Railway engineers test pantographs mostly on running trains, where weather and track access set the pace. A university rail institute wants to do it indoors, on a full-scale pantograph test rig in which both the contact wire and the train's roof move. Static contact force is only 70 to 120 N, so the rig's own friction must not show in it. Fitters change specimens under the raised wire side, which must stay up without power or oil. Emergency stops need two channels.

We are a small special-machine builder and make one rig, to order. It is a premium product: performance comes before price. We weld, machine and assemble; suppliers nearby cast, mould, cut, grind, coat, and make electronics and fluid power.

The specimen has two collector strips, 660 mm apart. It stands on three feet with M16 screws: two 820 mm apart, the third midway and 370 mm behind. The hall supplies oil (210 bar, 200 l/min), 400 V three-phase and air at 6 to 10 bar. Its crane lifts 6.3 t, with the hook at 11 m.

| Need | Target |
|---|---|
| Wire height above the specimen's feet | 0.70 to 1.95 m |
| Wire reach either side of centre | 650 mm, of which 450 mm fast |
| Fast vertical travel, each strip separately | 220 mm |
| Peak speed of fast wire motions | 1.5 m/s |
| Specimen's push on the wire, per strip | 500 N |
| Load on the roof | 500 kg |
| Roof motion, one direction at a time | ±130 mm, ±9° |
| Roof's vertical speed | 0.5 m/s |
| Plot, with foundation | 8.5 x 6.5 m |
| Depth below floor | 1.6 m |
| Height above floor | 6.0 m |

---

## What moves, and against what

The specimen pushes with 500 N at most, so inertia sets the fast axes. The sideways mass is about 0.5 t, an estimate. 15 kN gives it 30 m/s², enough for 1.5 m/s at about 3 Hz. I allow a peak of 50 kN, and the frame must hardly move under it.

Wire height and part of the side reach change only between tests, so they can be slow. That splits the wire's motion into two slow and three fast axes.

| Choice | Taken | Alternative, and why it loses |
|---|---|---|
| Side reach | Fast cylinder on a slowly shifted beam | One fast cylinder for ±750: its oil column is 1,560 mm instead of 1,060, so only 0.68 times as stiff |
| Height | Four screws, one motor | Four hydraulic cylinders: they need synchronising, and oil holds the load over people |
| Frame | Four triangular towers | Four free posts, 300 x 300 x 10: 50 kN at 3.45 m bends them 5 mm |
| Roof | Six electric legs | Six hydraulic legs: the sideways cylinder alone can use the hall's oil |

## Towers with a gap between them

Each tower has three 300 x 300 x 10 columns, joined by 280 mm beams and 140 mm braces. By its sections it weighs about 4 t, so the crane can set it whole. How far 50 kN bends the towers is still to be worked out. The inner columns leave 3,400 mm clear across. Front and rear towers stand 900 mm apart, and the sideways cylinder sticks out through that gap.

Welded towers never meet exactly. The cross beams and ties therefore bolt on through oversize holes, with 0 to 10 mm of shims at each end. The lift rails lie on milled beds, which are set true on jacking screws and then backed with resin.

## A lift that stays up

The gantry with all it carries is estimated at 4.3 t, or 42 kN. A 5.5 kW motor gives 36 N m. Through 18:1 gearing and Tr60 x 9 screws this lifts 36 x 18 x 0.94 x 0.72 x 0.34 x 2π / 0.009 = 104 kN, at 10 mm/s. The screws hang from their jacks, so the load pulls them straight. Their efficiency of 0.34 is below 0.5, so they cannot run back.

For work underneath, four hand latches slide over keepers at four parking heights, 490 mm apart. Each takes about 10.5 kN, or 21 if only two opposite ones bear; the strength of their bolts and the keepers' welds has yet to be calculated for that. A switch sees each latch, and the lift runs only when all are drawn back.

## Sideways: a fast cylinder on a slow beam

The crossbeam hangs by six blocks from two size 65 rails and shifts ±250 mm. An electric cylinder with a self-locking screw moves it and holds it during a test. Below, the carriage runs ±500 mm on size 35 rails, pushed by an 80/56 hydraulic cylinder. At 210 bar this pushes with 106 kN and pulls with over 53 kN. Its foot is keyed, so the key and not the bolts takes the thrust.

The controller keeps the push to 50 kN, but a fully opened valve could use all 106. At 250 bar, where the relief valve on the bore side opens, it would be 250 bar x 5,027 mm² = 126 kN. The electric shift cylinder is therefore rated to hold 150 kN at rest; one for 100 kN would be overloaded. 150 kN answers to 298 bar, which leaves 48 bar for the relief valve's pressure rise. The eye on the fast cylinder's rod holds 138 kN, or 274 bar, and leaves only 24; whether the rise at full flow stays below that must be read from the valve's curve before release, then tested. If not, the eye must grow. The shift screw, 41 mm at its core, carries 126 kN at 95 N/mm².

At 1.5 m/s the fast cylinder needs 452 l/min outward and 231 inward. Accumulators cover the peaks.

## Up and down without stick-slip

Sealed cylinders can rub with a force like the contact force itself. Each strip therefore gets an actuator whose piston has no seal, with the rod floating in hydrostatic bearings. The ground fits decide whether this works: 0.020 mm of oil film plus 0.002 mm of spigot play stay under the piston's gap of 0.030 mm a side.

Bore 57 and rod 45 give 961 mm², or 20 kN at 210 bar. 1.5 m/s takes 86 l/min. Low-pressure wipers still touch the rod, and a guide that stops it turning rubs beside it. The load cell sits below both, next to the contact bar, so their friction stays out of the reading.

## The roof in a pit

Six legs stand between a plinth and the table, leaning 36°. Table, frame and load come to 0.86 t: 8.4 kN / 6 / cos 36° = 1.7 kN a leg when level. The worst pose is estimated at 6.5 kN. A 22 N m motor on a 10 mm lead gives 22 x 2π x 0.87 / 0.010 = 12 kN. Raising the table 150 mm lengthens a leg by 125 mm, within its ±150. The motors fold back beside the legs on toothed belts, which keeps the pit to 1.0 m.

## Making one of each

For one rig nothing justifies a die or a mould. Shapes come from stock sections, cut plate and machining; precise faces are machined after welding.

| Pieces | Material | Process |
|---|---|---|
| Columns, beams, braces, ties | S355 box section | sawn, mitred, welded |
| Base plates, flanges, lugs | S355 plate | cut, drilled, tapped |
| Gantry, crossbeam, carriage | S355 | welded, rail and block seats then milled |
| Wire barrels, caps, rods | 42CrMo4 | milled or turned, ground |
| Bearing bushes, leg sliders and glands | phosphor bronze | turned |
| Manifolds, oil blocks | S355 | milled, cross-drilled |
| Leg rams | hardened shaft steel | turned from chromed hollow rod |
| Table, adapter beams, motor plates | aluminium 6061 | milled, tapped |
| Contact bars | copper | bent |
| Pit floor | aluminium 6063 box, 5052 plate | sawn, cut, welded |

Jacks, gearboxes, motors, rails, ball screws, valves, accumulators, sensors and the sideways cylinder are bought.

## Lines that follow five axes

Hoses to the actuators hang in free loops, at least 400 mm longer than their straight span at either end of the fast stroke. Rolling bends take up the slow shift, and a loop between the left towers follows the lift. Leak oil returns in its own lines, apart from the main return.

## Order of building, and access

The pit is cast and the platform set first, while the crane still reaches it. Towers, low ties and lift rails follow. The gantry is built on the floor, lowered between the towers and closed in by the upper beams. The 4.07 m screws go in from above: each foot must clear the jacks at 5.3 m, so the hook needs 9.4 m plus slings, of the 11 m it has. While the pipes are flushed, the servo valves come off again. The legs come apart by screws.

## Check

| Target | Verdict |
|---|---|
| Wire height | Met: 0.63 to 2.17 m |
| Side reach | Met: ±750 mm, ±500 fast |
| Vertical travel | Met: 250 mm |
| 1.5 m/s peak | Flows allow each motion alone. All at once take 452 + 2 x 86.5 + 5 for leakage = 630 l/min of the valve stand's 630, without margin; the pressure drops are to be worked out, then the speed tested |
| 500 N per strip | Met on centre: 2 kN load cells. With the strip 150 mm off centre they also take 75 N m, and more once the contact bars grow; to be compared with the cells' permitted moment, then tested |
| 500 kg on the roof | 12 kN a leg against an estimated 6.5 of weight; the worst pose with acceleration is to be calculated, then tested |
| Roof motion | Met singly with the pantograph lowered: ±150 mm, ±10°. Missed for pitch in contact: the head may move only 150 mm fore and aft, which is about ±5° at mid height. The controller must shift the roof against its pitch: at mid height and 9° the head, 1,735 mm above the table and 680 mm behind its middle, swings up to 280 mm, and the full shift cuts this to 280 - 150 = 130 mm. Higher up the contact bars must also grow; their length and the legs' reach are to be worked out |
| Roof speed | Met: 0.59 m/s at the top, where it is least |
| Plot | Met: 7.5 x 5.6 m |
| Depth | Met: 1.4 m with the slab |
| Height | Met: 5.41 m |
| Crane | 4.3 t of 6.3 t, but an estimate; weigh before lifting |
| Specimen's fit | Met: M16 feet 820 mm apart, the third 370 mm behind; contact bars 660 mm apart |
| Stays up without power or oil | Met for the gantry by its self-locking screws; the latches' strength isn't shown yet. Missed for the two wire rods: without oil they sink to their lower end stops. Each needs a spring-applied clamp that closes when oil or power fails; its holding force and the room for it are to be worked out. The model below doesn't have these clamps, the longer contact bars or the legs' reach for pitch with shift yet, and it can't be released until all of them are in |
| Friction unseen in contact force | To be tested |
| Two-channel stops | Provided; to be proved on site |
| Cost | Not costed |

Weak spots:
- **Oil:** Sideways sine motion at a 1.5 m/s peak averages 217 l/min against the hall's 200, so it cannot run on without end. This stays open: the run time that the accumulators allow must be worked out, and the institute asked whether it is enough.
- **Vertical force at speed:** 86 l/min costs 130 bar in the valve, which leaves 80 bar, or 7.7 kN.
- **Mixed motions:** Not every mix of roof shift and tilt is possible. The lift goes right down only with the pantograph lowered.
- **Parking:** The latches catch at four heights only.

design.py (build123d, millimetres) builds the pieces and their assembly, and ends with product, the parts list, where each made piece names the folder of its shop programs. Its other words: bodies: what moves as one, the first standing still; joins: how the copies of a body hold; joints: a tree, each at 0 in the pose drawn; stops: copies that meet at the end of a range; loops: pins that close a linkage; couples: gears, screws, belts and cables; springs: their two ends; cables: drawn only; order: each copy with the way it comes from, and how far; show: about six seconds of the product at work; stands: false if it is held, hung or bolted down; mounted: what a wall, door or bench holds; carries: the load of its use; yearly: how many are made in a year; spec: the ratings, loads, sizes and flows of such a product; drives: what moves each axis; tools: tool points with their payload. Part 1 of 8:

FILE: design.py
"""Full-scale pantograph test rig: a gantry plays the contact wire, a six-leg platform the train's roof."""

from collections import defaultdict
from copy import copy
from math import acos, asin, copysign, cos, degrees, radians, sin, tan

from build123d import *


# Directions
UP, DOWN, RIGHT, LEFT, BACK, FRONT = (0, 0, 1), (0, 0, -1), (1, 0, 0), (-1, 0, 0), (0, 1, 0), (0, -1, 0)
ORIGIN = (0, 0, 0)
BOTH = (-1, 1)
CORNERS = FRONT_LEFT, FRONT_RIGHT, REAR_LEFT, REAR_RIGHT = (-1, -1), (1, -1), (-1, 1), (1, 1)
STANDING = (Align.CENTER, Align.CENTER, Align.MIN)
CUT = Mode.SUBTRACT

# Threads (M14, M22 and M33 are ISO 9974 oil ports, with that standard's short studs; G 1 1/4 and G 2 are ISO 228), ISO 273 clearance holes, screw heads
G114, G2 = 41.9, 59.6
PITCH = {3: 0.5, 4: 0.7, 5: 0.8, 6: 1, 8: 1.25, 10: 1.5, 12: 1.75, 14: 1.5, 16: 2, 20: 2.5, 22: 1.5, 24: 3, 30: 2, 33: 2, 42: 2, 45: 1.5, G114: 2.309, G2: 2.309}
CLEAR = {3: 3.4, 4: 4.5, 5: 5.5, 6: 6.6, 8: 9, 10: 11, 12: 13.5, 16: 17.5, 20: 21, 24: 26}
OVERSIZE, FLANGE_HEAD = {16: 20.5, 20: 24.5}, {16: (21, 14.4, 34.5, 2.4), 20: (27, 17.1, 42.8, 3)}  # site joints, under flange bolts
CAP_HEAD = {3: (5.5, 2.5), 4: (7, 3), 5: (8.5, 4), 6: (10, 5), 8: (13, 6), 10: (16, 8), 12: (18, 10), 16: (24, 14), 20: (30, 17)}
HEX_HEAD = {10: (16, 6.4, 8.4), 16: (24, 10, 14.8), 20: (30, 12.5, 18), 24: (36, 15, 21.5)}
VENT_D, LEAD_IN = 7, 1


def grid(a, b, z=0):
    """The four corners of an a x b rectangle."""
    return [(i * a / 2, j * b / 2, z) for i in BOTH for j in BOTH]


def polar(r, angle, z=0):
    return (r * cos(radians(angle)), r * sin(radians(angle)), z)


def ring(d, z=0, count=4, start=45):
    """A bolt circle."""
    return [polar(d / 2, start + 360 * k / count, z) for k in range(count)]


def row(count, pitch):
    """Evenly spaced stations about zero."""
    return [(k - (count - 1) / 2) * pitch for k in range(count)]


# Foundation: heights are from the bottom of the pit; the slab under it stands on z = 0
FLOOR, SLAB_T = 1000, 400  # depth of the pit and of the slab under it
PIT_W, PIT_FRONT, PIT_REAR, PIT_BEVEL = 2400, -2250, 2300, 80
FOUNDATION = [(2200, PIT_FRONT), (3750, -950), (3750, 950), (2200, 2250), (2200, 3350)]  # its right half
ANCHOR_L, SOCKET_L = 160, 90  # each socket is marked off through its plate once that is set out, then drilled and bonded

# Towers
COLUMN, BEAM, BRACE, TIE = (300, 300, 10, 20), (280, 280, 8, 20), (140, 140, 6, 12), (200, 200, 8, 16)
HALF_COLUMN, HALF_BEAM = COLUMN[0] / 2, BEAM[0] / 2
INNER_X, OUTER_X, GUIDE_Y, END_Y = 1850, 3210, 600, 1725
WALL_X, BEAM_X, FACE_Y = INNER_X - HALF_COLUMN, INNER_X - HALF_BEAM, END_Y + HALF_COLUMN
RAIL_T, PACKER_T, BASE_T, COLUMN_CAP_T = 30, 20, 40, 10
FOOT = FLOOR + RAIL_T + PACKER_T + BASE_T
STOREY = 870
LEVELS = [FOOT + HALF_BEAM + k * STOREY for k in range(6)]
TOP = LEVELS[-1] + HALF_BEAM
BAY_H, SIDE_L, RUNG_L = STOREY - BEAM[0], END_Y - GUIDE_Y - COLUMN[0], OUTER_X - INNER_X - COLUMN[0]
SIDE_Y, RUNG_X = (END_Y + GUIDE_Y) / 2, (INNER_X + OUTER_X) / 2
SIDE_SLOPE, RUNG_SLOPE, SKEW = 35, 30, 40
SKEW_WAY, SKEW_OUT = Vector(polar(1, -SKEW)), Vector(polar(1, 90 - SKEW))
SKEW_EDGE = Vector(INNER_X + HALF_COLUMN, FACE_Y - 10)
SKEW_Y = SKEW_EDGE.Y - HALF_BEAM / cos(radians(SKEW))
SKEW_L = (SKEW_Y - GUIDE_Y - HALF_COLUMN) / sin(radians(SKEW))

# Tower feet, measured from the guide column
GUIDE_AT = Vector(INNER_X, GUIDE_Y)
BASE_OUTLINE = [(-310, -310), (1670, -310), (1670, 200), (200, 1435), (-310, 1435)]
BASE_RAIL_OUTLINE = [(1750, 240), (230, 1515), (-390, 1515)]
BASE_WINDOW = [(200, 200), (900, 200), (200, 790)]
ANCHOR_PITCH, ANCHOR_OUT, LEVELLER_STEP = 330, 250, 130
SKEW_ROW = SKEW_EDGE - GUIDE_AT + SKEW_OUT * 100 + SKEW_WAY * 170
ANCHOR_ROWS = [(Vector(-ANCHOR_OUT, 40), Vector(BACK), 4), (SKEW_ROW, SKEW_WAY, 5), (Vector(500, -ANCHOR_OUT), Vector(RIGHT), 2)]
ANCHORS = [(tuple(start + way * ANCHOR_PITCH * k), way) for start, way, count in ANCHOR_ROWS for k in range(count)]
LEVELLERS = [tuple(Vector(at) + way * LEVELLER_STEP) for at, way in ANCHORS[:9]]

# Bolted members
FLANGE, FLANGE_T, FLANGE_BOLTS = (280, 400), 30, grid(180, 344)
TIE_FLANGE, TIE_T, TIE_BOLTS = 296, 25, grid(244, 244)
SHIM_T = 5  # a pack of 0 to 10 at each end takes up the towers' welding error
PORTAL_L, TIE_L = 2 * (WALL_X - 2 * FLANGE_T - SHIM_T), 2 * (GUIDE_Y - HALF_COLUMN - 2 * TIE_T - SHIM_T)
TIES = [(INNER_X, LEVELS[0] + 30), (OUTER_X, LEVELS[0] + 30), (OUTER_X, LEVELS[2]), (INNER_X, LEVELS[-1] - 30), (OUTER_X, LEVELS[-1] - 30)]
SIGN, SIGN_T, SIGN_SCREWS, SIGN_X, SIGN_RISE = (680, 210), 3, grid(650, 180), row(3, 860), 10
SHIPPING_PAD, SHIPPING_T, SHIPPING_Z, SHIPPING_SCREWS = 200, 20, 1285, [(-70, 0), (70, 0)]

# Lift screws and rails on the towers
SCREW_X, SCREW_Y = 1450, 875
RAIL_PAD_W, RAIL_PAD_T, RAIL_PAD_Z = 200, 25, (1420, 5590)
LIFT_RAIL_Z, LIFT_RAIL_L, LIFT_RAIL_PITCH, LIFT_STOP_Z, LIFT_STOP_L = 3745, 3150, 105, 5445, 210
LIFT_RAIL_HOLES, LIFT_STOP_HOLES = row(30, LIFT_RAIL_PITCH), row(2, LIFT_RAIL_PITCH)
BRACKET_Z, BRACKET_T, BRACKET_PAD_T, BRACKET_BOLTS = 2110, 20, 25, grid(176, 160)

# Tapped bosses for fittings: (corner, foot on the tower, direction, length)
BUTTON_AT, PENDANT_AT, BEACON_AT, READER_AT = (1800, 2335), (1870, 2550), (1800, 3430), (1915, 2375)
PANEL_Y, HOOK_Y, HOOK_Z, ARM_AT, CABINET_Z = (1780, 1060), (1090, 1660), 2090, (720, 1790), 2200
TRUNK_X, TRUNK_Y, TRUNK_Z = 1580, (900, 1450), 1260
EARTH_Z, EARTH_LUG_T, PIT_EARTH = 1140, 3, (-260, 500)  # earth studs
PANEL_SPACER, POST_FOOT, POST_FOOT_T = 25, 40, 8
SHORT_BOSS, LONG_BOSS, BUTTON_SCREWS, CABINET_SCREWS, POST_SCREWS = 10, 20, row(2, 230), row(2, 490), (1600, 2030)
REAR_STOP_Z, STOP_SCREWS = 2250, row(2, 110)  # stop buttons behind the rear columns
BOSSES = [
    *[(corner, (INNER_X, FACE_Y, REAR_STOP_Z + dz), BACK, SHORT_BOSS) for corner in (REAR_LEFT, REAR_RIGHT) for dz in STOP_SCREWS],
    *[(FRONT_LEFT, (BUTTON_AT[0], FACE_Y, BUTTON_AT[1] + dz), BACK, SHORT_BOSS) for dz in BUTTON_SCREWS],
    (FRONT_LEFT, (READER_AT[0], FACE_Y, READER_AT[1]), BACK, SHORT_BOSS),
    (FRONT_LEFT, (WALL_X, *BEACON_AT), LEFT, SHORT_BOSS),
    *[(FRONT_LEFT, (WALL_X, PANEL_Y[0], z), LEFT, SHORT_BOSS) for z in POST_SCREWS],
    (FRONT_LEFT, (BEAM_X, PANEL_Y[1], POST_SCREWS[1]), LEFT, LONG_BOSS),
    (FRONT_RIGHT, (PENDANT_AT[0], FACE_Y, PENDANT_AT[1]), BACK, SHORT_BOSS),
    (FRONT_RIGHT, (BEAM_X, HOOK_Y[0], HOOK_Z), LEFT, LONG_BOSS),
    (FRONT_RIGHT, (WALL_X, HOOK_Y[1], HOOK_Z), LEFT, SHORT_BOSS),
    (FRONT_RIGHT, (WALL_X, *ARM_AT), LEFT, SHORT_BOSS),
    *[(REAR_LEFT, (WALL_X, END_Y, CABINET_Z + dz), LEFT, SHORT_BOSS) for dz in CABINET_SCREWS],
    *[(corner, (WALL_X, GUIDE_Y, EARTH_Z), LEFT, SHORT_BOSS) for corner in CORNERS],
]

# A1, the lift: Tr60 x 9 screws under worm jacks
LIFT_RANGE = (-550, 990)  # the contact bars from 40 above the folded specimen to 2170 above its feet
SCREW_D, SCREW_LEAD, WORM_RATIO, BEVEL_RATIO = 60, 9, 8, 1.5
RAIL_BED_T, LIFT_BLOCK_H, LIFT_BLOCK_SCREWS, CLAMP_SCREWS = 35, 60, grid(80, 100), grid(50, 100)  # size 45 profile rail
RAIL_BED, RESIN_T, BED_JACKS, BED_HOLES = (LIFT_RAIL_L / 2 - 2, 100), 5, grid(945, 76), row(15, LIFT_RAIL_PITCH)
BED_Z = [LIFT_RAIL_Z + z for z in row(2, LIFT_RAIL_L / 2)]
LIFT_RAIL_X = WALL_X - RAIL_PAD_T - RESIN_T - RAIL_BED_T
BEARING_Z, BEARING_PLATE_T, BEARING_LEG_T, BEARING_LEG_H = 2330, 70, 35, 170
BRACKET_X, BRACKET_H, BRACKET_RIB_Y, BRACKET_RIB_T = 1565, 325, 50, 12
LEG_SCREWS = [(u, v - 160, 0) for u, v, _ in grid(56, 100)]
POT_D, POT_H, POT_PCD, POT_BEARING = 150, 100, 120, (40, 80, 18)  # bearing NU 208
POT_SCREWS = ring(POT_PCD)
NUT_Z, NUT_D, NUT_H, NUT_PILOT, NUT_PCD = 3840, 165, 80, 90, 138
BELLOWS_D, BELLOWS_FOLDS = 120, 72
JACK_BEAM_L, JACK_BEAM_Z, DECK_T = 2 * (INNER_X + HALF_BEAM - 20), TOP + 2 * FLANGE_T + SHIM_T + HALF_BEAM, 25
DECK_Z = JACK_BEAM_Z + HALF_BEAM + DECK_T
AXLE_H, WORM_OFFSET, SHAFT_D, SHAFT_GAP = 132, 70, 30, 4  # IEC 132 shaft height
AXLE_Y, AXLE_Z = SCREW_Y - WORM_OFFSET, DECK_Z + AXLE_H
JACK_STUB, BOX_STUB, COUPLING_L, KEY_L = 200, 170, 80, 32
MOTOR_SHAFT_D = 38
KEY_W = {SHAFT_D: 8, MOTOR_SHAFT_D: 10}  # DIN 6885
JACK_BOLTS, BOX_BOLTS = [(u + 40, v, 0) for u, v, _ in grid(110, 250)], grid(200, 200)
LINE_SHAFT_L, CROSS_SHAFT_L = SCREW_X - JACK_STUB - BOX_STUB - 2 * SHAFT_GAP, AXLE_Y - 2 * (BOX_STUB + SHAFT_GAP)
MOTOR_X = BOX_STUB + SHAFT_GAP
MOTOR_BOLTS = [(u + 239, v, 0) for u, v, _ in grid(140, 216)]  # IEC 132 S feet, holes of 12 for M10
LIMIT_SEATS, LIMIT_INSET, LIMIT_SCREWS = (-7.5, 757.5), 15, row(2, 40)  # along a bed
LIMIT_Z = (BED_Z[0] + LIMIT_SEATS[0], BED_Z[1] + LIMIT_SEATS[1])  # a block trips them 8 beyond the stroke
STOP_NUT_Z, STOP_NUT_D, STOP_NUT_H, STOP_NUT_SEAT = NUT_Z - NUT_H + LIFT_RANGE[0] - 20, 78, 70, 4

# Gantry
END_BEAM, GIRDER, SPINE, FACE_BOX = (300, 300, 12, 24), (200, 300, 10, 20), (400, 250, 10, 20), (100, 200, 8, 16)
GANTRY_X, CHEEK_Y, CHEEK_Z, GANTRY_TOP = 1120, 570, 3460, 4460
GUIDE_X = LIFT_RAIL_X - LIFT_BLOCK_H
CHEEK_T, SLIDE_T, GUIDE_T, NUT_FOOT_T, LATCH_T, RIB_T = 25, 30, 30, 25, 12, 20
LIFT_STOP_H = RESIN_T + RAIL_BED_T + LIFT_BLOCK_H + GUIDE_T
SLIDE_Y = CHEEK_Y + CHEEK_T + SLIDE_T
CHEEK_W, CHEEK_H, SLIDE_H = GUIDE_X - GUIDE_T - GANTRY_X, GANTRY_TOP - CHEEK_Z, 870
WING_X, WING_L, WING_H, WING_GUSSET_Z = 1505, 470, 420, 3630
# patterns on a cheek, from its inner lower corner
LATCH_SCREWS = [(x, z) for x in (155, 300) for z in (95, 240)]
SLIDE_SCREWS, FOOT_SCREWS = [(70, 690), (70, 820), (365, 385)], [(168, 470), (168, 800), (335, 620), (335, 800)]
SWITCH_SCREWS, HANDLE_AT, HANDLE_SPAN = [(75, 362), (75, 432)], (125, 170), 112
LATCH_NOSE, LATCH_THROW, LATCH_PIN_D, LATCH_SLOT, LATCH_SHOULDER = 450, 100, 20, 20.5, 40
LATCH_BAR, LATCH_BAR_T, LATCH_WASHER_T, LATCH_SPRING_H = (205, 60), 50, 2, 3  # the bars carry a latch past the guide plate
LATCH_SPRING = (36, 0.5)
LATCH_PIN_SUNK = LATCH_SHOULDER - LATCH_T - 2 * LATCH_WASHER_T - LATCH_SPRING_H
LATCH_Y = SLIDE_Y + LATCH_BAR_T + LATCH_WASHER_T
KEEPER, KEEPER_TOPS = (120, 25, 40), [CHEEK_Z + 8 + 490 * k for k in range(-1, 3)]  # 2 under a latch at the gantry's four parking heights
BLOCK_Z, CLAMP_Z, GUIDE_W, FACING = (3560, 4240), 3900, 140, 5  # FACING is milled off a seat after welding
NUT_BOX, NUT_BOX_Y, NUT_BOX_H = 200, (-185, 100), 150
SHELF_X, SHELF_T, SHELF_SCREWS = 105, 25, [(x, y, 0) for x in (-55, 25) for y in (-140, 72)]
NUT_BOX_SCREWS = [(i * x, y, NUT_BOX_H) for x, y, _ in SHELF_SCREWS for i in BOTH]  # for either hand
COVER_SCREWS = grid(160, 90)
GIRDER_Y, GIRDER_Z, GIRDER_UNDER = 405, GANTRY_TOP - GIRDER[1] / 2, GANTRY_TOP - GIRDER[1]

# The offset: the crossbeam hangs by six blocks from two size 65 profile rails and moves the stagger's stroke out to a horn's tip
OFFSET_RANGE, OFFSET_BLOCKS_X = (-250, 250), row(3, 630)
OFFSET_RAIL, OFFSET_RAIL_L, OFFSET_RAIL_HOLES, OFFSET_RAIL_SUNK = (63, 53), 2160, row(15, 150), 22
OFFSET_BLOCK_W, OFFSET_BLOCK_H, OFFSET_BLOCK_SCREWS = 170, 90, grid(110, 142)
OFFSET_SEAT, OFFSET_SEAT_T, RAIL_STOP_X = (2 * GANTRY_X - 4, 140), 25, 1100
OFFSET_RAIL_Z = GIRDER_UNDER - OFFSET_SEAT_T
RAIL_STRIP, RAIL_STRIP_T, RAIL_STRIP_X, RAIL_STRIP_SCREWS = (190, 35), 12, 975, row(3, 70)
RAIL_STRIP_Y = (OFFSET_RAIL[0] + RAIL_STRIP[1]) / 2
BLOCK_PLATE_L, BLOCK_PLATE_T, BLOCK_PLATE_SCREWS, KEEPER_T, KEEPER_SCREWS = 360, 30, grid(326, 136), 8, row(3, 75)
BLOCK_PLATE_Z, BLOCK_PLATE_HOLD = OFFSET_RAIL_Z - OFFSET_BLOCK_H - BLOCK_PLATE_T, grid(180, 40)
DRIVE_PAD, DRIVE_PAD_T, OFFSET_DRIVE_L = (240, 350), 25, 1250

# Crossbeam
UNDER_Z, UNDER_T, CROSSBEAM, SPINE_X, BOX_END_T, WIRE_Y = 3760, 20, (1880, 1000), (-1060, 1440), 10, 330
DECK_TOP = UNDER_Z + UNDER_T
STRIP_Z, STRIP_EDGE, STRIP_B = DECK_TOP + FACE_BOX[1], CROSSBEAM[1] / 2 + 12, 220
STRIP_T, STRIP_SEAT_Y = BLOCK_PLATE_Z - STRIP_Z, STRIP_EDGE - STRIP_B / 2 - GIRDER_Y
STRIP_SHOULDER, STRIP_HOLD = STRIP_SEAT_Y + OFFSET_BLOCK_W / 2, [(x, STRIP_B / 2 - 10) for x in row(4, 580)]
HOSE_BLOCK_X, HOSE_BLOCK_Z, HOSE_BLOCK_H, HOSE_X, HOSE_SCREWS, HOSE_SCREW_Z = 245, 3985, 80, row(4, 100), row(2, 360), 4000
LEAK_WAYS = [(x, 18) for x in row(2, 200)]

# A2, the stagger: rod 56
STAGGER_RANGE, OIL_BAR, RELIEF_BAR, PORT_RELIEF_BAR = (-500, 500), 210, 230, 250
STAGGER_RAIL_Y, STAGGER_RAIL_L, STAGGER_RAIL_HOLES, RAIL_SEAT_T = 125, 2120, row(27, 80), 15
RAIL_SEAT_W, RAIL_SHOULDER_Y, CARRIAGE_LAND = 60, 17, (-75, 73)  # the front blocks lie against the land, the rear ones float
STAGGER_BLOCK_X, STAGGER_BLOCK_H, STAGGER_BLOCK_SCREWS = 235, 48, grid(62, 82)  # size 35 profile rail
CARRIAGE_Z, CARRIAGE_T = UNDER_Z - RAIL_SEAT_T - STAGGER_BLOCK_H, 25
LUG_H, LUG_T, LUG_GAP, EYE_L = 120, 20, 60, 60
STAGGER_Z = CARRIAGE_Z - CARRIAGE_T - LUG_H
ROD_D, BARREL_D, HEAD_D, COUPLER_L, COUPLER_STUD = 56, 130, 160, 70, 42
EYE_X, BARREL_X, BARREL_L, HEAD_L, CAP_L = 130, 1020, 1190, 225, 190
STAGGER_ROD_L = BARREL_X + BARREL_L / 2 - EYE_X - EYE_L - COUPLER_L
HEAD_PCD, PORT_FLAT, THRUST_KEY, THRUST_KEY_PLAY = 120, 65, (30, 6), 0.04
SADDLE_X, SADDLE, SADDLE_T, SADDLE_BOLTS = 1270, (260, 230), 25, grid(200, 180)
SADDLE_HOLD = ring(160, start=0)
SADDLE_Z = STAGGER_Z + BARREL_D / 2 + 10 + SADDLE_T
OIL_BLOCK, OIL_Z, VALVE_BLOCK_X, VALVE_BLOCK_H, TRANSFER_L = (140, 90), 3352, 1615, (-140, 125), 560
PORT_X = [VALVE_BLOCK_X + i * (TRANSFER_L + OIL_BLOCK[0]) for i in BOTH]
PORT_SCREWS, PORT_TOP, PORT_SEAT, GALLERY_D, MAIN_GALLERY_D = [(u, v) for u, v, _ in grid(100, 60)], STAGGER_Z - PORT_FLAT - OIL_Z, -30, 12.5, 19
BLOCK_LUG_T, BLOCK_LUG_SCREWS, STAY_SCREWS, STAY_T, STAY_DROP, ADAPTER_H = 18, [(u, v + 80) for u, v, _ in grid(90, 50)], (-115, -75), 25, 320, 16
VALVE_SCREWS, VALVE_PORT, VALVE_PORT_D = grid(65, 44.4), 11.1, 8.2  # ISO 10372-04-04: P and T lie along the 65, A and B along the 44.4
VALVE_PILOT, VALVE_PIN = (23.8, -11.1), (12.7, 9.9)  # its port X and pin hole G
MAIN_VALVE_Y, MAIN_PORT_D, MAIN_VALVE_SCREWS = -20.65, 17.5, grid(101.6, 69.9)  # ISO 4401 size 07
MAIN_PORTS = {"B": (-15.1, 0), "A": (16.7, 0), "P": (0.8, 2 * MAIN_VALVE_Y), "T": (32.5, 2 * MAIN_VALVE_Y)}
MAIN_SMALL_SCREWS, MAIN_PINS, SANDWICH_T = [(16.7, -36.55), (0.8, 36.55)], [(-25.8, -34.95), (32.5, 34.95)], 50  # its F5, F6 and G1, G2
MAIN_INLETS, RETURN_X = [(-18, -92), (42, -92)], 40
TRANSFER_D, TRANSFER_BORE, QUILL_D, QUILL_L, QUILL_GROOVE = 50, 20, 32, 24, (27, 8, 12)
LUG_HOLE, HIP_SHIM_T = 17.02, 1
PIVOT_D, PIVOT_LUG_T, PIVOT_GAP = 30, 25, 32
BUFFER_X, BUFFER_H, BUFFER_SCREWS = 900, 55, row(2, 70)
READ_HEAD_AT, READ_HEAD_SCREWS = Vector(0, -STAGGER_RAIL_Y, CARRIAGE_Z), row(2, 60)
HOSE_BLOCK_AT = Vector(HOSE_BLOCK_X, -STRIP_EDGE - HOSE_BLOCK_H / 2, HOSE_BLOCK_Z)

# Carriage, and A3: two equal-area wire actuators, bore 57 and rod 45
WIRE_RANGE = (-190, 60)
CARRIAGE_L, SIDE_PLATE_Y, SIDE_PLATE_T = 680, 180, 20
CARRIAGE_HOLD = grid(520, 90)
WIRE_Z, WIRE_BORE, WIRE_ROD_D, WIRE_BODY, CUSHION, WIRE_PISTON_L, WIRE_SPIGOT = 3255, 57, 45, 120, 27, 44, 16
# Ground fits, a side: the bearings' film and the spigot's play add up to less than the piston's gap
FILM, SPIGOT_PLAY, PISTON_GAP, CHROME = 0.02, 0.002, 0.03, 0.01
WIRE_BARREL_L = WIRE_RANGE[1] - WIRE_RANGE[0] + WIRE_PISTON_L + 2 * (CUSHION + WIRE_SPIGOT)
WIRE_CAP_L, WIRE_CAP_PCD, WIRE_CAP_GRIP, POCKET_BUSH_D, POCKET_BUSH_Z, POCKET_Z = 125, 96, 75, 65, (14, 98), 56
POCKET, FEED_GROOVE_D = (32, 8, 78), 59  # diameter, offset and length of the arc that forms an oil pocket
CAP_CLIP, WIPER_Z, PORT_SLANT = (68, 2.5), (107, 117), 20  # groove and thickness of DIN 472 - 65
PISTON_Z = WIRE_Z - sum(WIRE_RANGE) / 2
ROD_FOOT, ROD_TOP, PISTON_GROOVES = 2850, 3790, row(21, 2)
TAIL_D, TAIL_L, TAIL_T, TAIL_LID_T, TAIL_PCD, TAIL_TURN = 88.9, 310, 10, 20, 106, 20
DRAIN_Z, RELIEF_AT, LVDT_SLEEVE_L = POCKET_BUSH_Z[1] + 6, (36, 66), 335
SEAT_TONGUE, SEAT_SUNK = (50, 6), 5  # each seat ends in a tongue that lies in a groove across the barrel's back
SEAT_T = WIRE_Y - WIRE_BODY / 2 + SEAT_SUNK - SIDE_PLATE_Y - SIDE_PLATE_T
MOUNT_SCREWS, MANIFOLD_SCREWS, WIRE_PORTS = grid(84, 220), grid(84, 120), [(-18, v) for v in row(2, 280)]
SEAT_GROOVES = [(v, SEAT_TONGUE[0] + play) for (_, v, _), play in zip(MOUNT_SCREWS, (2, THRUST_KEY_PLAY))]  # height and width; the upper one takes the thrust
MANIFOLD_W, MANIFOLD_H, MANIFOLD_T, MANIFOLD_CORNER, GALLERY_X, GALLERY_Z = 250, 320, 90, 75, 62, 63
MANIFOLD_INLETS = [(-GALLERY_X, -30), (GALLERY_X, 0)]
TEST_POINTS = [(-GALLERY_X, 110, 27), (GALLERY_X, 110, 27), (-18, 100, 45), (-18, -100, 45)]  # x, y and depth to P, T, A and B
BOTTLE_Z, TOP_BOTTLE_LEAN, TOP_CORNER = 55, 30, 45
BOTTLES = [*[(Vector(i * (MANIFOLD_W - MANIFOLD_CORNER) / 2, (MANIFOLD_CORNER - MANIFOLD_H) / 2, BOTTLE_Z), Vector(polar(1, -90 + 45 * i))) for i in BOTH],
           (Vector((MANIFOLD_W - TOP_CORNER) / 2, (MANIFOLD_H - TOP_CORNER * tan(radians(TOP_BOTTLE_LEAN))) / 2, BOTTLE_Z), Vector(polar(1, 90 - TOP_BOTTLE_LEAN)))]
GUIDE_ROD_X, GUIDE_ROD_D, GUIDE_ROD_Z, GUIDE_BLOCK_Z, GUIDE_SCREWS = -125, 25, (2775, 3350), 3120, row(2, 50)
GUIDE_ROD_L, GUIDE_ROD_GROUND = GUIDE_ROD_Z[1] - GUIDE_ROD_Z[0], GUIDE_ROD_D - 0.1
GUIDE_ROD_SEAT = 4  # depth of the seat for the arm's screw
GUIDE_BLOCK_L, ARM_END, ARM_W = 88, GUIDE_ROD_X - 24, 70
ARM_T, CELL_H, CELL_PLATE_T, HOLDER_T, CONTACT_Z, SKID_L = 25, 50, 10, 20, 2710, 440
CELL_STOP_X, CELL_STOP_GAP, CELL_STOP_SCREWS, CELL_STOP_SUNK = -70, 0.5, row(2, 40), 6.5
CONTACT_D, CONTACT_R, SKID_FLAT, SKID_RISE, HOLDER_W = 12, 20, 340, 13, 28  # the flat covers a strip over the table's shift
KEEL_H = ROD_FOOT - ARM_T - CELL_H - CELL_PLATE_T - HOLDER_T - CONTACT_Z - CONTACT_D
CONTACT_PATH = [(i * x / 2, 0, z) for i in BOTH for x, z in ((SKID_FLAT, 0), (SKID_L, SKID_RISE), (SKID_L, 52))[::i]]
AMPLIFIER_X, AMPLIFIER_SCREWS, BOARD, BOARD_T, BOARD_SCREWS, LID_SCREWS = -90, row(2, 136), (96, 56), 1.6, grid(86, 46), grid(108, 78)
PLUGS_X, PLUGS_Y, TRUNK_PLUG_X, GLAND_H = [x - 4 for x in row(5, 12.5)], 22.5, 31, 26  # load cell, valve, LVDT and two pressure sensors

# Six-leg platform
PLATFORM_Y, TABLE, TABLE_T, TABLE_Z, PLATFORM_T, PLINTH_T = -680, (1200, 1240), 40, 1120, 25, 30
TABLE_GRID, TABLE_SCREWS, TABLE_GROOVE = row(11, 100), [(i * x, y) for i in BOTH for x, y in ((150, 350), (350, -50), (150, -350))], (8, 6)
CORNER_Y, CORNER_T, CORNER_STUB_T = -550, 25, 20  # the brackets under the table's front corners
CORNER_BOLTS, CORNER_SCREWS = [(460, -62), (492, -85), (442, -100), (470, -125)], (470, 530)  # from the middle of the table's underside
EAR_Y = CORNER_Y + CORNER_T / 2
TABLE_FIXINGS = TABLE_SCREWS + [(i * x, CORNER_Y) for i in BOTH for x in CORNER_SCREWS]
FOOT_R, FOOT_SPREAD, FOOT_Z, HIP_R, HIP_SPREAD = 870, 10, 170, 480, 46
HIP_Z = TABLE_Z - TABLE_T - PLATFORM_T - LUG_H
LEGS = [(Vector(polar(FOOT_R, angle + i * FOOT_SPREAD, FOOT_Z)), Vector(polar(HIP_R, angle + i * HIP_SPREAD, HIP_Z))) for angle in (270, 30, 150) for i in BOTH]
LEG_L = (LEGS[0][1] - LEGS[0][0]).length
LEG_LEAN = degrees(acos((HIP_Z - FOOT_Z) / LEG_L))
# The controller keeps the table within 150 of shift and 10 degrees of tilt, each hip under HIP_TILT, and a raised head within 150 fore and aft;
# there a full table weighs on a leg with 6.5 kN at most
LEG_RANGE, LEG_LEAD, HIP_TILT = (-150, 150), 10, 30
# Past a limit sensor at 500 mm/s, a leg runs 15 while its brake closes and 10 while 36 N m take out 220 J
LEG_TRIP, LEG_OVERRUN, LEG_BUFFER_T = 2, 28, 12
PLATFORM_BOX_Y, CONNECTOR_SCREWS, PLATFORM_ANCHORS = 500, row(2, 312), ring(1300, count=6, start=30)
PEDESTAL = (100, 100, 8, 16)
YOKE_H, YOKE_SEAT_T, YOKE_BOLTS, YOKE_PCD = 55, 20, row(2, 170), 80
PEDESTAL_L = (FOOT_Z - PLINTH_T) / cos(radians(LEG_LEAN)) - YOKE_H - YOKE_SEAT_T
# stations along a leg, from its universal joint
CASE_Z, PULLEY_Z, MOTOR_Z, THRUST_Z, TUBE_Z, SLIDER_Z, GUIDE_KEY_Z, BREATHER_Z = (YOKE_H, 118), (77, 115), 138, (134, 168), (172, 678), (450, 470), (265, 645), 240
SLIDER_SKIRT = LEG_OVERRUN + LEG_BUFFER_T - (SLIDER_Z[1] - SLIDER_Z[0])
LEG_SENSOR_Z = (SLIDER_Z[0] - SLIDER_SKIRT + LEG_RANGE[0] - LEG_TRIP, SLIDER_Z[1] + LEG_RANGE[1] + LEG_TRIP)
LEG_D, TUBE_D, TUBE_BORE, THRUST_D, JOURNAL_D, RAM_D, LEG_FLANGE_T, GLAND_T = 124, 90, 80, 62, 25, 56, 12, 8
THRUST_SHIM_T = 0.5
BALL_SCREW_D, BALL_NUT_D, BALL_NUT_L, NOSE_D, NOSE_L, RAM_BORE = 32, 58, 80, 45, 18, 27
NOSE_SOCKET, SLIDER_PLAY = (NOSE_L + 4, NOSE_L + 10), 0.08  # depths of the ram's thread and of its core
FOOT_TOP = SLIDER_Z[0] - BALL_NUT_L + LEG_RANGE[0] - LEG_OVERRUN - LEG_BUFFER_T
GLAND_SPIGOT = TUBE_Z[1] - SLIDER_Z[1] - LEG_RANGE[1] - LEG_OVERRUN - LEG_BUFFER_T
GUIDE_KEY, GUIDE_KEY_R, KEY_SCREWS, KEYWAY_R = (10, 8), 39.68, [sum(GUIDE_KEY_Z) / 2 + z for z in row(4, 110)], 31.5
TIE_RODS, TIE_ROD_L = ring(104), 590
BELT_CENTRES, BELT_W, BELT_TAKE_UP, PULLEY_D, PULLEY_TEETH, PULLEY_BORE, PULLEY_KEY = 144, 30, 2, 70, 28, 22, (28, 6)  # belt 512-8M
CASE_W, CASE_BACK, CASE_FLOOR, BELT_POCKET = 136, -82, 18, (-28, BELT_CENTRES + 3, 80)
CASE_SCREWS = grid(84, 114)
SERVO_FLANGE, SERVO_PILOT, SERVO_SEAT, SERVO_SCREWS = 130, 110, 4, ring(145)

# Pit floor and rear step
TREAD_Z, TREAD_T, WELL_D, KERB_D, KERB_T, STEP_Y = 550, 8, 1700, 1880, 10, 1560
TREAD_W, CHEQUER_T, CHEQUER_PITCH, CHEQUER_LUG, WALL_PLATE_T = PIT_W - 10, 2, 80, (52, 12, 2), 8
KERB_SCREWS = ring((WELL_D + KERB_D) / 2, count=6, start=0)
BEARER, BEARER_L, BEARER_SCREWS, BEARER_LEG_X = (50, 50, 4, 6), PIT_W - 4 * WALL_PLATE_T, (-1100, -100, 100, 1100), (-1150, -430, 430, 1150)
TREAD_BEARERS, STEP_BEARERS = (-2170, -1700, 340, 910, 1480), (STEP_Y + 25, PIT_REAR - 80)
TRESTLES = [(y, TREAD_Z) for y in TREAD_BEARERS] + [(y, FLOOR) for y in STEP_BEARERS]
BEARER_DROP, WALL_SCREWS, WALL_SCREW_DROP, RIVET_NUT_D = TREAD_T + BEARER[0] / 2, row(2, 96), 55, 9
# stringers under the walls' edges, the seam and the well's rim
LONG_STRINGER_L, SHORT_STRINGER_L = (b - a - BEARER[0] for a, b in zip(TREAD_BEARERS[1:3], TREAD_BEARERS[2:4]))
WELL_STRINGER_X, WELL_LEG_Y, WELL_KNEE_R = 930, -830, 900
WELL_KNEE_Y = WELL_KNEE_R / cos(radians(45)) - WELL_STRINGER_X + BEARER[0] / 2
WELL_KNEE_L = (LONG_STRINGER_L / 2 - WELL_KNEE_Y) / cos(radians(45))
# two scanners watch the pit from opposite corners, and a stop button is at hand there
PIT_GUARDS = [("Area scanner", (-PIT_W / 2, -2000, 780), RIGHT), ("Stop station", (-PIT_W / 2, -1800, 780), RIGHT), ("Area scanner", (800, PIT_REAR, 780), FRONT)]

# Fixtures on the table
ADAPTER, ADAPTER_T, ADAPTER_Y, ADAPTER_SCREWS = (1230, 200), 40, (-580, -180), (-500, -200, 200, 500)
ADAPTER_SEATS = [(-410, 0), (410, 0), (0, -30)]
FEET = [(x, ADAPTER_Y[beam] + y) for (x, y), beam in zip(ADAPTER_SEATS, (0, 0, 1))]
FOOT_CELL_H, FOOT_CELL_SCREWS, FOOT_PLATE_T, INSULATOR_SCREWS, INSULATOR_H = 55, grid(84, 84), 25, grid(136, 136), 290
ROOF_Z = TABLE_Z + ADAPTER_T + FOOT_CELL_H + FOOT_PLATE_T + INSULATOR_H
WEIGHT_Y, WEIGHT_TRAY, WEIGHT_TRAY_T, WEIGHT_T, TRAY_SCREWS, WEIGHT_SCREWS = -1080, (570, 300), 25, 60, grid(400, 200), row(2, 180)
T_SLOT, PLATE_SLOTS, TRAY_SLOTS = (8, 16, 6), row(3, 50), row(2, 266)  # neck, head, and the depth of each

# The specimen: a single-arm pantograph, knee to the rear
SHOULDER, KNEE, APEX = Vector(0, -150, 1610), Vector(0, 1150, 2090), Vector(0, 0, 2575)
THRUST_PINS, BALANCE_PINS = (Vector(0, 145, 1552), Vector(0, 1230, 2030)), (Vector(116, 1132, 2039), Vector(370, -8, 2462))
STRIP_W, CARBON_T, FORK_X, PANTOGRAPH_RANGE = 44, 18, 300, (-14, 20)
OFF_SPECIMEN = {"lift": LIFT_RANGE[1]}  # an axis runs its whole stroke alone only once the contact bars are clear of the strips
KNEE_W, KNEE_CHEEK_T, BOW_FLAT, BOW_R, BOW_T, BOW_SWEEP = 140, 20, 370, 300, 25, 62
HUB, HUB_D, HUB_Y, ROCKER_L, ROCKER_W, ROCKER_RANGE = Vector(535, 0, 2510), 56, 280, 105, 14, (-8, 8)
ROCKER_TAIL, HEAD_SPRING_Y, HEAD_SPRING_Z, HORN_TIP = 45, 300, (2420, 2503), Vector(770, 0, 2460)

# Controls, air panel and trunking
BUTTONS, STOP_AT, BUTTON_BOX_T = [(u, v) for u in row(2, 34) for v in (74, 18, -38)], (-16, -84), 75
TRUNK, TRUNK_R, TRUNK_END_Y, TRUNK_OUTLET_Y, TRUNK_REACH, TRUNK_DROP = 75, 85, {-1: 1850, 1: 1760}, 1570, 510, 295
TRUNK_LOW, TRUNK_RISER_Y, TRUNK_RISER_H = -175, 1710, 570  # the left one crosses to the step just over the floor, and has a riser under the cabinet
LEFT_TRUNK = [(0, -1780, 0), *[(x, TRUNK_END_Y[-1], z) for x, z in ((0, 0), (0, TRUNK_LOW), (TRUNK_REACH, TRUNK_LOW), (TRUNK_REACH, -TRUNK_DROP))]]
RIGHT_TRUNK = [(0, -950, 0), *[(x, TRUNK_END_Y[1], z) for x, z in ((0, 0), (-TRUNK_REACH, 0), (-TRUNK_REACH, -TRUNK_DROP))]]
RISER, RISER_Z, RISER_SHIFT, HOOK_PATH = (50, 50, 2, 3), (1400, 2160), 14, [ORIGIN, (0, 0, 55), (85, 0, 55)]
POST, POST_X, POST_Z, PANEL_RAILS = 40, WALL_X - SHORT_BOSS - PANEL_SPACER - 20, (FOOT, 2280), (1450, 1560, 1780, 1970, 2150)
RISER_SCREWS, KEYHOLE = (1500, 2090), 14
PANEL_RAIL_L, PANEL_STATIONS = PANEL_Y[0] - PANEL_Y[1] - POST, (1110, 1230, 1350, 1470, 1590)
AIR_FITTINGS = [("Filter regulator", 4, 4), ("Air regulator", 2, 4), ("Air valve", 1, 4), ("Pressure controller", 3, 2), ("Air valve", 1, 2), ("Air regulator", 4, 1), ("Air valve", 1, 1)]
AIR_FEED = [("Air valve", 2, 3), ("Air distributor", 4, 2)]
AIR_SWITCHES = [("Pressure switch", station, rail) for station, rail in ((3, 4), (0, 4), (0, 3), (0, 1))]
HOOKS, HOOK_D, HOOK_R, ARM_L = [HOOK_Y[0] + 50 + 110 * k for k in range(5)], 10, 20, 350

BASKET_L, BASKET_Y, LANE_Z, GANTRY_BOX_AT = 1400, -1250, GANTRY_TOP + 70, Vector(-760, GIRDER_Y, GANTRY_TOP)
HOSE, LEAD, AIR, EARTH = "black rubber", "#b9bab6 plastic", "#2f7fd0 plastic", "#9db52a plastic"

# Hydraulic supply and monitor behind the portal
SOLE_T, SOLE_REACH = 12, 85
STAND_TUBE, STAND_AT, STAND, STAND_H, STAND_T, STATION_SCREWS = (100, 100, 5, 10), Vector(-1200, 2850, FLOOR + SOLE_T), (800, 400), 525, 15, grid(700, 200)
RACK_TUBE, RACK_AT, RACK_BED, RACK_L = (140, 140, 6, 12), Vector(1400, 2700, FLOOR + SOLE_T), (160, 100, 10, 20), 900
STAND_FEET, RACK_FEET, RACK_SOLE = grid(*STAND), grid(RACK_L - 120, 430), (120, 500)
RACK_RAILS, RACK_BLOCK_H, RACK_BLOCK_SCREWS = row(2, 200), 150, grid(144, 80)
POST_H, RACK_TIE_Z = {"Tall post": 1560, "Short post": 760}, 600
RACK_POSTS, SAFETY_BLOCK_H, SAFETY_SCREWS = (("Tall post", 175, -100), ("Tall post", 135, 100), ("Short post", -165, -100)), 230, row(2, 76)
BOTTLE_D, BAND_Z, BAND_GAP = {"Small": 160, "Tall": 225}, {"Small": 680, "Tall": 1470}, 15
RACK_BOTTLES = [(RACK_POSTS[post][1] + i * ((RACK_TUBE[0] + BOTTLE_D[size]) / 2 + BAND_GAP), RACK_POSTS[post][2], size, post, i)
                for size, post, i in (("Small", 2, -1), ("Small", 1, -1), ("Tall", 1, 1))]
PIPE_D, PIPE_R, PIPE_END = 25, 60, -825  # from the middle of the station's foot
PIPE_PATH, LOOP_PATH = [(0, 20, 0), (0, -170, 0), (0, -170, PIPE_END - 190)], [(0, 20, 0), (0, -180, 0), (380, -180, 0), (380, -180, PIPE_END - 150)]
HOOP_PATH = [(0, 20, 0), (0, -170, 0), (0, -170, -430), (0, -360, -430), (360, -360, -430), (360, -360, PIPE_END - 60)]
SIDE_PATH = [(20, 0, 0), (-100, 0, 0), (-100, -220, 0), (-100, -220, PIPE_END - 220)]
PIPES = [("Supply pipe", Vector(-275, -125, 190), PIPE_PATH), ("Loop pipe", Vector(-125, -125, 150), LOOP_PATH),
         ("Hoop pipe", Vector(-205, -125, 60), HOOP_PATH), ("Side pipe", Vector(-325, -95, 220), SIDE_PATH)]
STAND_TIE_Z, STAND_POST, TERMINAL_Z, TERMINAL_SCREWS = 170, (20, 100, 670), 350, row(2, 580)
PIPE_DUCTS = [tuple(STAND_AT + port + path[-1]) for _, port, path in PIPES]  # to the pump room
LEAK_DUCT = (-1900, 2500, FLOOR)  # to the tank
RETURN_PORT = Vector(200, -125, 110)
RETURN_DUCT = tuple(STAND_AT + (RETURN_PORT.X, -365, 0))
STATION_VALVES, STATION_VALVE_HOLES = (-200, 120, 200, 280), grid(58, 100)[::3]
STATION_VALVE_SCREWS = [(x + u, v, 240) for x in STATION_VALVES for u, v, _ in STATION_VALVE_HOLES]
TROLLEY_AT, TROLLEY_H = Vector(1090, 3130, FLOOR), 990


# ---------------------------------------------------------------- features
def span(size):
    return size if isinstance(size, tuple) else (-size / 2, size / 2)


def block(x, y, z, r=0, mode=Mode.ADD):
    """A block with upright corners of radius r; each size is a centred width or (from, to)."""
    (x0, x1), (y0, y1), (z0, z1) = span(x), span(y), span(z)
    with BuildSketch(Plane(((x0 + x1) / 2, (y0 + y1) / 2, z0))) as outline:
        RectangleRounded(x1 - x0, y1 - y0, r) if r else Rectangle(x1 - x0, y1 - y0)
    extrude(outline.sketch, z1 - z0, mode=mode)


def plate(corners, thickness, r=0, mode=Mode.ADD, on=Plane.XY):
    """A polygon with rounded corners, extruded from its plane."""
    with BuildSketch(on) as outline:
        with BuildLine():
            Polyline(*[corner[:2] for corner in corners], close=True)
        make_face()
        if r:
            fillet(outline.vertices(), r)
    extrude(outline.sketch, thickness, dir=on.z_dir, mode=mode)


def slots(centres, length, width, z):
    """Round-ended slots along x, between two heights."""
    with BuildSketch(Plane.XY.offset(z[0])) as outline:
        with Locations(*centres):
            SlotOverall(length, width)
    extrude(outline.sketch, z[1] - z[0], mode=CUT)


def t_slots(stations, length, top):
    """T-slots along y in an upper face."""
    neck, head, depth = T_SLOT
    for x in stations:
        block((x - neck / 2, x + neck / 2), length, (top - depth, top), mode=CUT)
        block((x - head / 2, x + head / 2), length, (top - 2 * depth, top - depth), mode=CUT)


def rod(start, way, d, length, mode=Mode.ADD):
    with Locations(Plane(start, z_dir=way)):
        Cylinder(d / 2, length, align=STANDING, mode=mode)


def turned(*profile):
    """A body of revolution about z from (diameter, z) corners; a third number chamfers that corner."""
    with BuildSketch(Plane.XZ) as half:
        with BuildLine():
            Polyline(*[(corner[0] / 2, corner[1]) for corner in profile], close=True)
        make_face()
        for d, z, size in (corner for corner in profile if len(corner) == 3):
            chamfer(half.vertices().sort_by_distance((d / 2, z, 0))[0], size)
    revolve(half.sketch, Axis.Z)


def sleeve(outside, bore, z):
    turned((bore, z[0]), (outside, z[0]), (outside, z[1]), (bore, z[1]))


def bent(corners, d, r, bore=0):
    """Round stock along a polyline, with bends of radius r."""
    with BuildLine() as path:
        FilletPolyline(*corners, radius=r)
    with BuildSketch(Plane(corners[0], z_dir=Vector(corners[1]) - Vector(corners[0]))) as section:
        Circle(d / 2)
        if bore:
            Circle(bore / 2, mode=CUT)
    sweep(section.sketch, path.wire())


def hollow_section(section, length, mitres=(0, 0), vent=True):
    """A box section (width, height, wall, corner radius) from z = 0 up, with mitred ends and a vent for welding."""
    width, height, wall, r = section
    spare = width if any(mitres) else 0
    with BuildSketch(Plane.XY.offset(-spare)) as outline:
        RectangleRounded(width, height, r)
        RectangleRounded(width - 2 * wall, height - 2 * wall, r - wall, mode=CUT)
    extrude(outline.sketch, length + 2 * spare)
    if spare:
        for z, mitre, keep in zip((0, length), mitres, (Keep.TOP, Keep.BOTTOM)):
            split(bisect_by=Plane((0, 0, z), z_dir=(-tan(radians(mitre)), 0, 1)), keep=keep)
    if vent:
        rod((-width / 2, 0, length / 2), RIGHT, VENT_D, wall, CUT)


def holes(centres, d):
    """Through holes along z."""
    with Locations(*[centre[:2] for centre in centres]):
        Hole(d / 2)


def drill(mouths, d, depth, way=DOWN, point=True):
    """Holes of a depth, ending in a 118 degree point or flat."""
    with Locations(*[Plane(mouth, z_dir=way) for mouth in mouths]):
        Cylinder(d / 2, depth, align=STANDING, mode=CUT)
        if point:
            with Locations((0, 0, depth)):
                Cone(d / 2, 0, d / 2 / tan(radians(59)), align=STANDING, mode=CUT)


def bore(mouths, d, depth, way=DOWN):
    drill(mouths, d, depth, way, point=False)


def tap(mouths, d, depth, way=DOWN):
    """Blind tapped holes; the core hole runs on for three pitches."""
    bore(mouths, d, depth, way)
    drill(mouths, d - PITCH[d], depth + 3 * PITCH[d], way)


def honed_bore(d, z):
    """A cylinder's bore, with a lead-in for the seals at each end."""
    rod((0, 0, z[0]), UP, d, z[1] - z[0], CUT)
    with Locations(Plane((0, 0, z[0]), z_dir=UP), Plane((0, 0, z[1]), z_dir=DOWN)):
        Cone(d / 2 + LEAD_IN, d / 2, LEAD_IN, align=STANDING, mode=CUT)


def clip_groove(d, clip, z):
    """The corners, from the top down, of the groove for a retaining ring that lies on height z."""
    top = z + clip[1] + 0.15
    return [(d, top), (clip[0], top), (clip[0], z), (d, z)]


def circlip(d, thickness):
    """DIN 472, as it sits in its groove."""
    sleeve(d, d - 11, (0, thickness))
    block((0, d), 18, (0, thickness), mode=CUT)
    holes([polar(d / 2 - 3.2, angle) for angle in (-22, 22)], 2.5)

def hexagon(across, z, mode=Mode.ADD):
    with BuildSketch(Plane.XY.offset(z[0])) as outline:
        RegularPolygon(across / 2, 6, major_radius=False)
    extrude(outline.sketch, z[1] - z[0], mode=mode)


def cap_screw(d, length):
    """ISO 4762."""
    head, key = CAP_HEAD[d]
    with BuildPart() as piece:
        turned((0, -length), (d, -length), (d, 0), (head, 0), (head, d), (0, d))
        hexagon(key, (d / 2, d), CUT)
    return piece.part


def hex_bolt(d, length):
    """ISO 4017."""
    with BuildPart() as piece:
        hexagon(HEX_HEAD[d][0], (0, HEX_HEAD[d][1]))
        rod(ORIGIN, DOWN, d, length)
    return piece.part


def hex_nut(d):
    """ISO 4032."""
    with BuildPart() as piece:
        hexagon(HEX_HEAD[d][0], (0, HEX_HEAD[d][2]))
        Hole(d / 2)
    return piece.part


def flange_bolt(d, length):
    """DIN 6921."""
    across, height, flange, rim = FLANGE_HEAD[d]
    with BuildPart() as piece:
        hexagon(across, (0, height))
        rod(ORIGIN, UP, flange, rim)
        rod(ORIGIN, DOWN, d, length)
    return piece.part


# ---------------------------------------------------------------- portal
def make_foundation():
    with BuildPart() as piece:
        plate(FOUNDATION + [(-x, y) for x, y in reversed(FOUNDATION)], SLAB_T + FLOOR, on=Plane.XY.offset(-SLAB_T))
        block(PIT_W, (PIT_FRONT, PIT_REAR), (0, FLOOR), mode=CUT)
        bevel = [(PIT_W / 2, FLOOR - PIT_BEVEL), (PIT_W / 2 + PIT_BEVEL, FLOOR)]
        plate(bevel + [(-x, z) for x, z in reversed(bevel)], STEP_Y - 50 - PIT_FRONT, mode=CUT, on=Plane.XZ.offset(50 - STEP_Y))
        bore(anchor_sockets() + platform_sockets(), 24, SOCKET_L)
        bore(stand_sockets(), 16, SOCKET_L)
        holes([*PIPE_DUCTS, LEAK_DUCT], 40)
        holes([RETURN_DUCT], 60)
        for i in BOTH:
            bore(wall_sockets(i), 10, SOCKET_L, (i, 0, 0))
        for _, at, way in PIT_GUARDS:
            bore(guard_sockets(at), 8, 40, -Vector(way))
    return piece.part


def wall_sockets(side):
    return [(side * PIT_W / 2, y + u, top - BEARER_DROP - WALL_SCREW_DROP) for y, top in TRESTLES for u in WALL_SCREWS]


def platform_sockets():
    return [(x, PLATFORM_Y + y, 0) for x, y, _ in PLATFORM_ANCHORS]


def guard_sockets(at):
    return [Vector(at) + (0, 0, dz) for dz in STOP_SCREWS]


def socket_threads():
    return (female(24, anchor_sockets() + platform_sockets(), SOCKET_L) + female(16, stand_sockets(), SOCKET_L)
            + female(10, wall_sockets(-1), SOCKET_L, LEFT) + female(10, wall_sockets(1), SOCKET_L, RIGHT)
            + [thread for _, at, way in PIT_GUARDS for thread in female(8, guard_sockets(at), 40, -Vector(way))])


def stand_sockets():
    return [(STAND_AT.X + x + copysign(SOLE_REACH, x), STAND_AT.Y + y, FLOOR) for x, y, _ in STAND_FEET] + [(RACK_AT.X + x, RACK_AT.Y + y, FLOOR) for x, y, _ in RACK_FEET]


def anchor_sockets():
    return [(i * (INNER_X + at[0]), j * (GUIDE_Y + at[1]), FLOOR) for i, j in CORNERS for at, _ in ANCHORS]


def post_feet():
    return [y + j * (POST / 2 + POST_FOOT) for y, j in zip(reversed(PANEL_Y), BOTH)]


def make_base_rail():
    """The grouted sole under the two towers of one side."""
    with BuildPart() as piece:
        half = [(x, GUIDE_Y + y) for x, y in BASE_RAIL_OUTLINE]
        plate(half + [(x, -y) for x, y in reversed(half)], RAIL_T)
        block((250, 1100), 420, (0, RAIL_T), 40, CUT)
        for j in BOTH:
            plate([(x, j * (GUIDE_Y + y)) for x, y in BASE_WINDOW], RAIL_T, 40, CUT)
            holes([(at[0], j * (GUIDE_Y + at[1])) for at, _ in ANCHORS], CLEAR[24])
    return piece.part


def make_packer():
    with BuildPart() as piece:
        block(150, 110, (0, PACKER_T), 4)
        Hole(CLEAR[24] / 2)
    return piece.part


def make_base_plate():
    with BuildPart() as piece:
        plate(BASE_OUTLINE, BASE_T, 20)
        plate(BASE_WINDOW, BASE_T, 40, CUT)
        holes([at for at, _ in ANCHORS], CLEAR[24])
        holes(LEVELLERS, 24)
        holes([(POST_X - INNER_X, y - GUIDE_Y) for y in post_feet()], 8)
    return piece.part


def make_column():
    with BuildPart() as piece:
        hollow_section(COLUMN, TOP - COLUMN_CAP_T - FOOT)
    return piece.part


def make_column_cap():
    with BuildPart() as piece:
        block(COLUMN[0] - 8, COLUMN[1] - 8, (0, COLUMN_CAP_T), 16)
    return piece.part


def make_side_beam():
    with BuildPart() as piece:
        hollow_section(BEAM, SIDE_L)
    return piece.part


def make_rung_beam():
    with BuildPart() as piece:
        hollow_section(BEAM, RUNG_L)
    return piece.part


def make_skew_beam():
    """The long side of the tower's triangle."""
    with BuildPart() as piece:
        hollow_section(BEAM, SKEW_L, (-SKEW, 90 - SKEW))
    return piece.part


def brace(bay, slope):
    """A brace from corner to corner of a bay: mitred to the beams, its tips cut back to the columns."""
    length = BAY_H / sin(radians(slope))
    hollow_section(BRACE, length, (slope - 90, slope - 90))
    level = Vector(-sin(radians(slope)), 0, cos(radians(slope)))
    for end in BOTH:
        split(bisect_by=Plane(Vector(0, 0, length / 2) + level * (end * bay / 2), z_dir=level * end), keep=Keep.BOTTOM)


def make_side_brace():
    with BuildPart() as piece:
        brace(SIDE_L, SIDE_SLOPE)
    return piece.part


def make_rung_brace():
    with BuildPart() as piece:
        brace(RUNG_L, RUNG_SLOPE)
    return piece.part


def make_flange_pad():
    with BuildPart() as piece:
        block(*FLANGE, (0, FLANGE_T), 10)
        holes(FLANGE_BOLTS, 20)
    return piece.part


def make_beam_flange():
    with BuildPart() as piece:
        block(*FLANGE, (0, FLANGE_T), 10)
        holes(FLANGE_BOLTS, OVERSIZE[20])
    return piece.part


def make_beam_shim():
    """A pack of leaves, drawn as one"""
    with BuildPart() as piece:
        block(*FLANGE, (0, SHIM_T), 10)
        holes(FLANGE_BOLTS, OVERSIZE[20])
    return piece.part


def make_portal_beam():
    with BuildPart() as piece:
        hollow_section(BEAM, PORTAL_L)
        bore([(HALF_BEAM, SIGN_RISE + v, PORTAL_L / 2 + x + u) for x in SIGN_X for u, v, _ in SIGN_SCREWS], 6, BEAM[2], LEFT)
    return piece.part


def make_sign_board():
    with BuildPart() as piece:
        block(*SIGN, (0, SIGN_T), 12)
        holes(SIGN_SCREWS, CLEAR[6])
    return piece.part


def make_tie():
    with BuildPart() as piece:
        hollow_section(TIE, TIE_L)
    return piece.part


def make_tie_pad():
    with BuildPart() as piece:
        block(TIE_FLANGE, TIE_FLANGE, (0, TIE_T), 25)
        holes(TIE_BOLTS, 16)
    return piece.part


def make_tie_flange():
    with BuildPart() as piece:
        block(TIE_FLANGE, TIE_FLANGE, (0, TIE_T), 25)
        holes(TIE_BOLTS, OVERSIZE[16])
    return piece.part


def make_tie_shim():
    """A pack of leaves, drawn as one"""
    with BuildPart() as piece:
        block(TIE_FLANGE, TIE_FLANGE, (0, SHIM_T), 25)
        holes(TIE_BOLTS, OVERSIZE[16])
    return piece.part


def make_shipping_pad():
    """The spreader that keeps the towers apart while they are moved bears on it."""
    with BuildPart() as piece:
        block(SHIPPING_PAD, SHIPPING_PAD, (0, SHIPPING_T), 20)
        holes(SHIPPING_SCREWS, 8)
    return piece.part
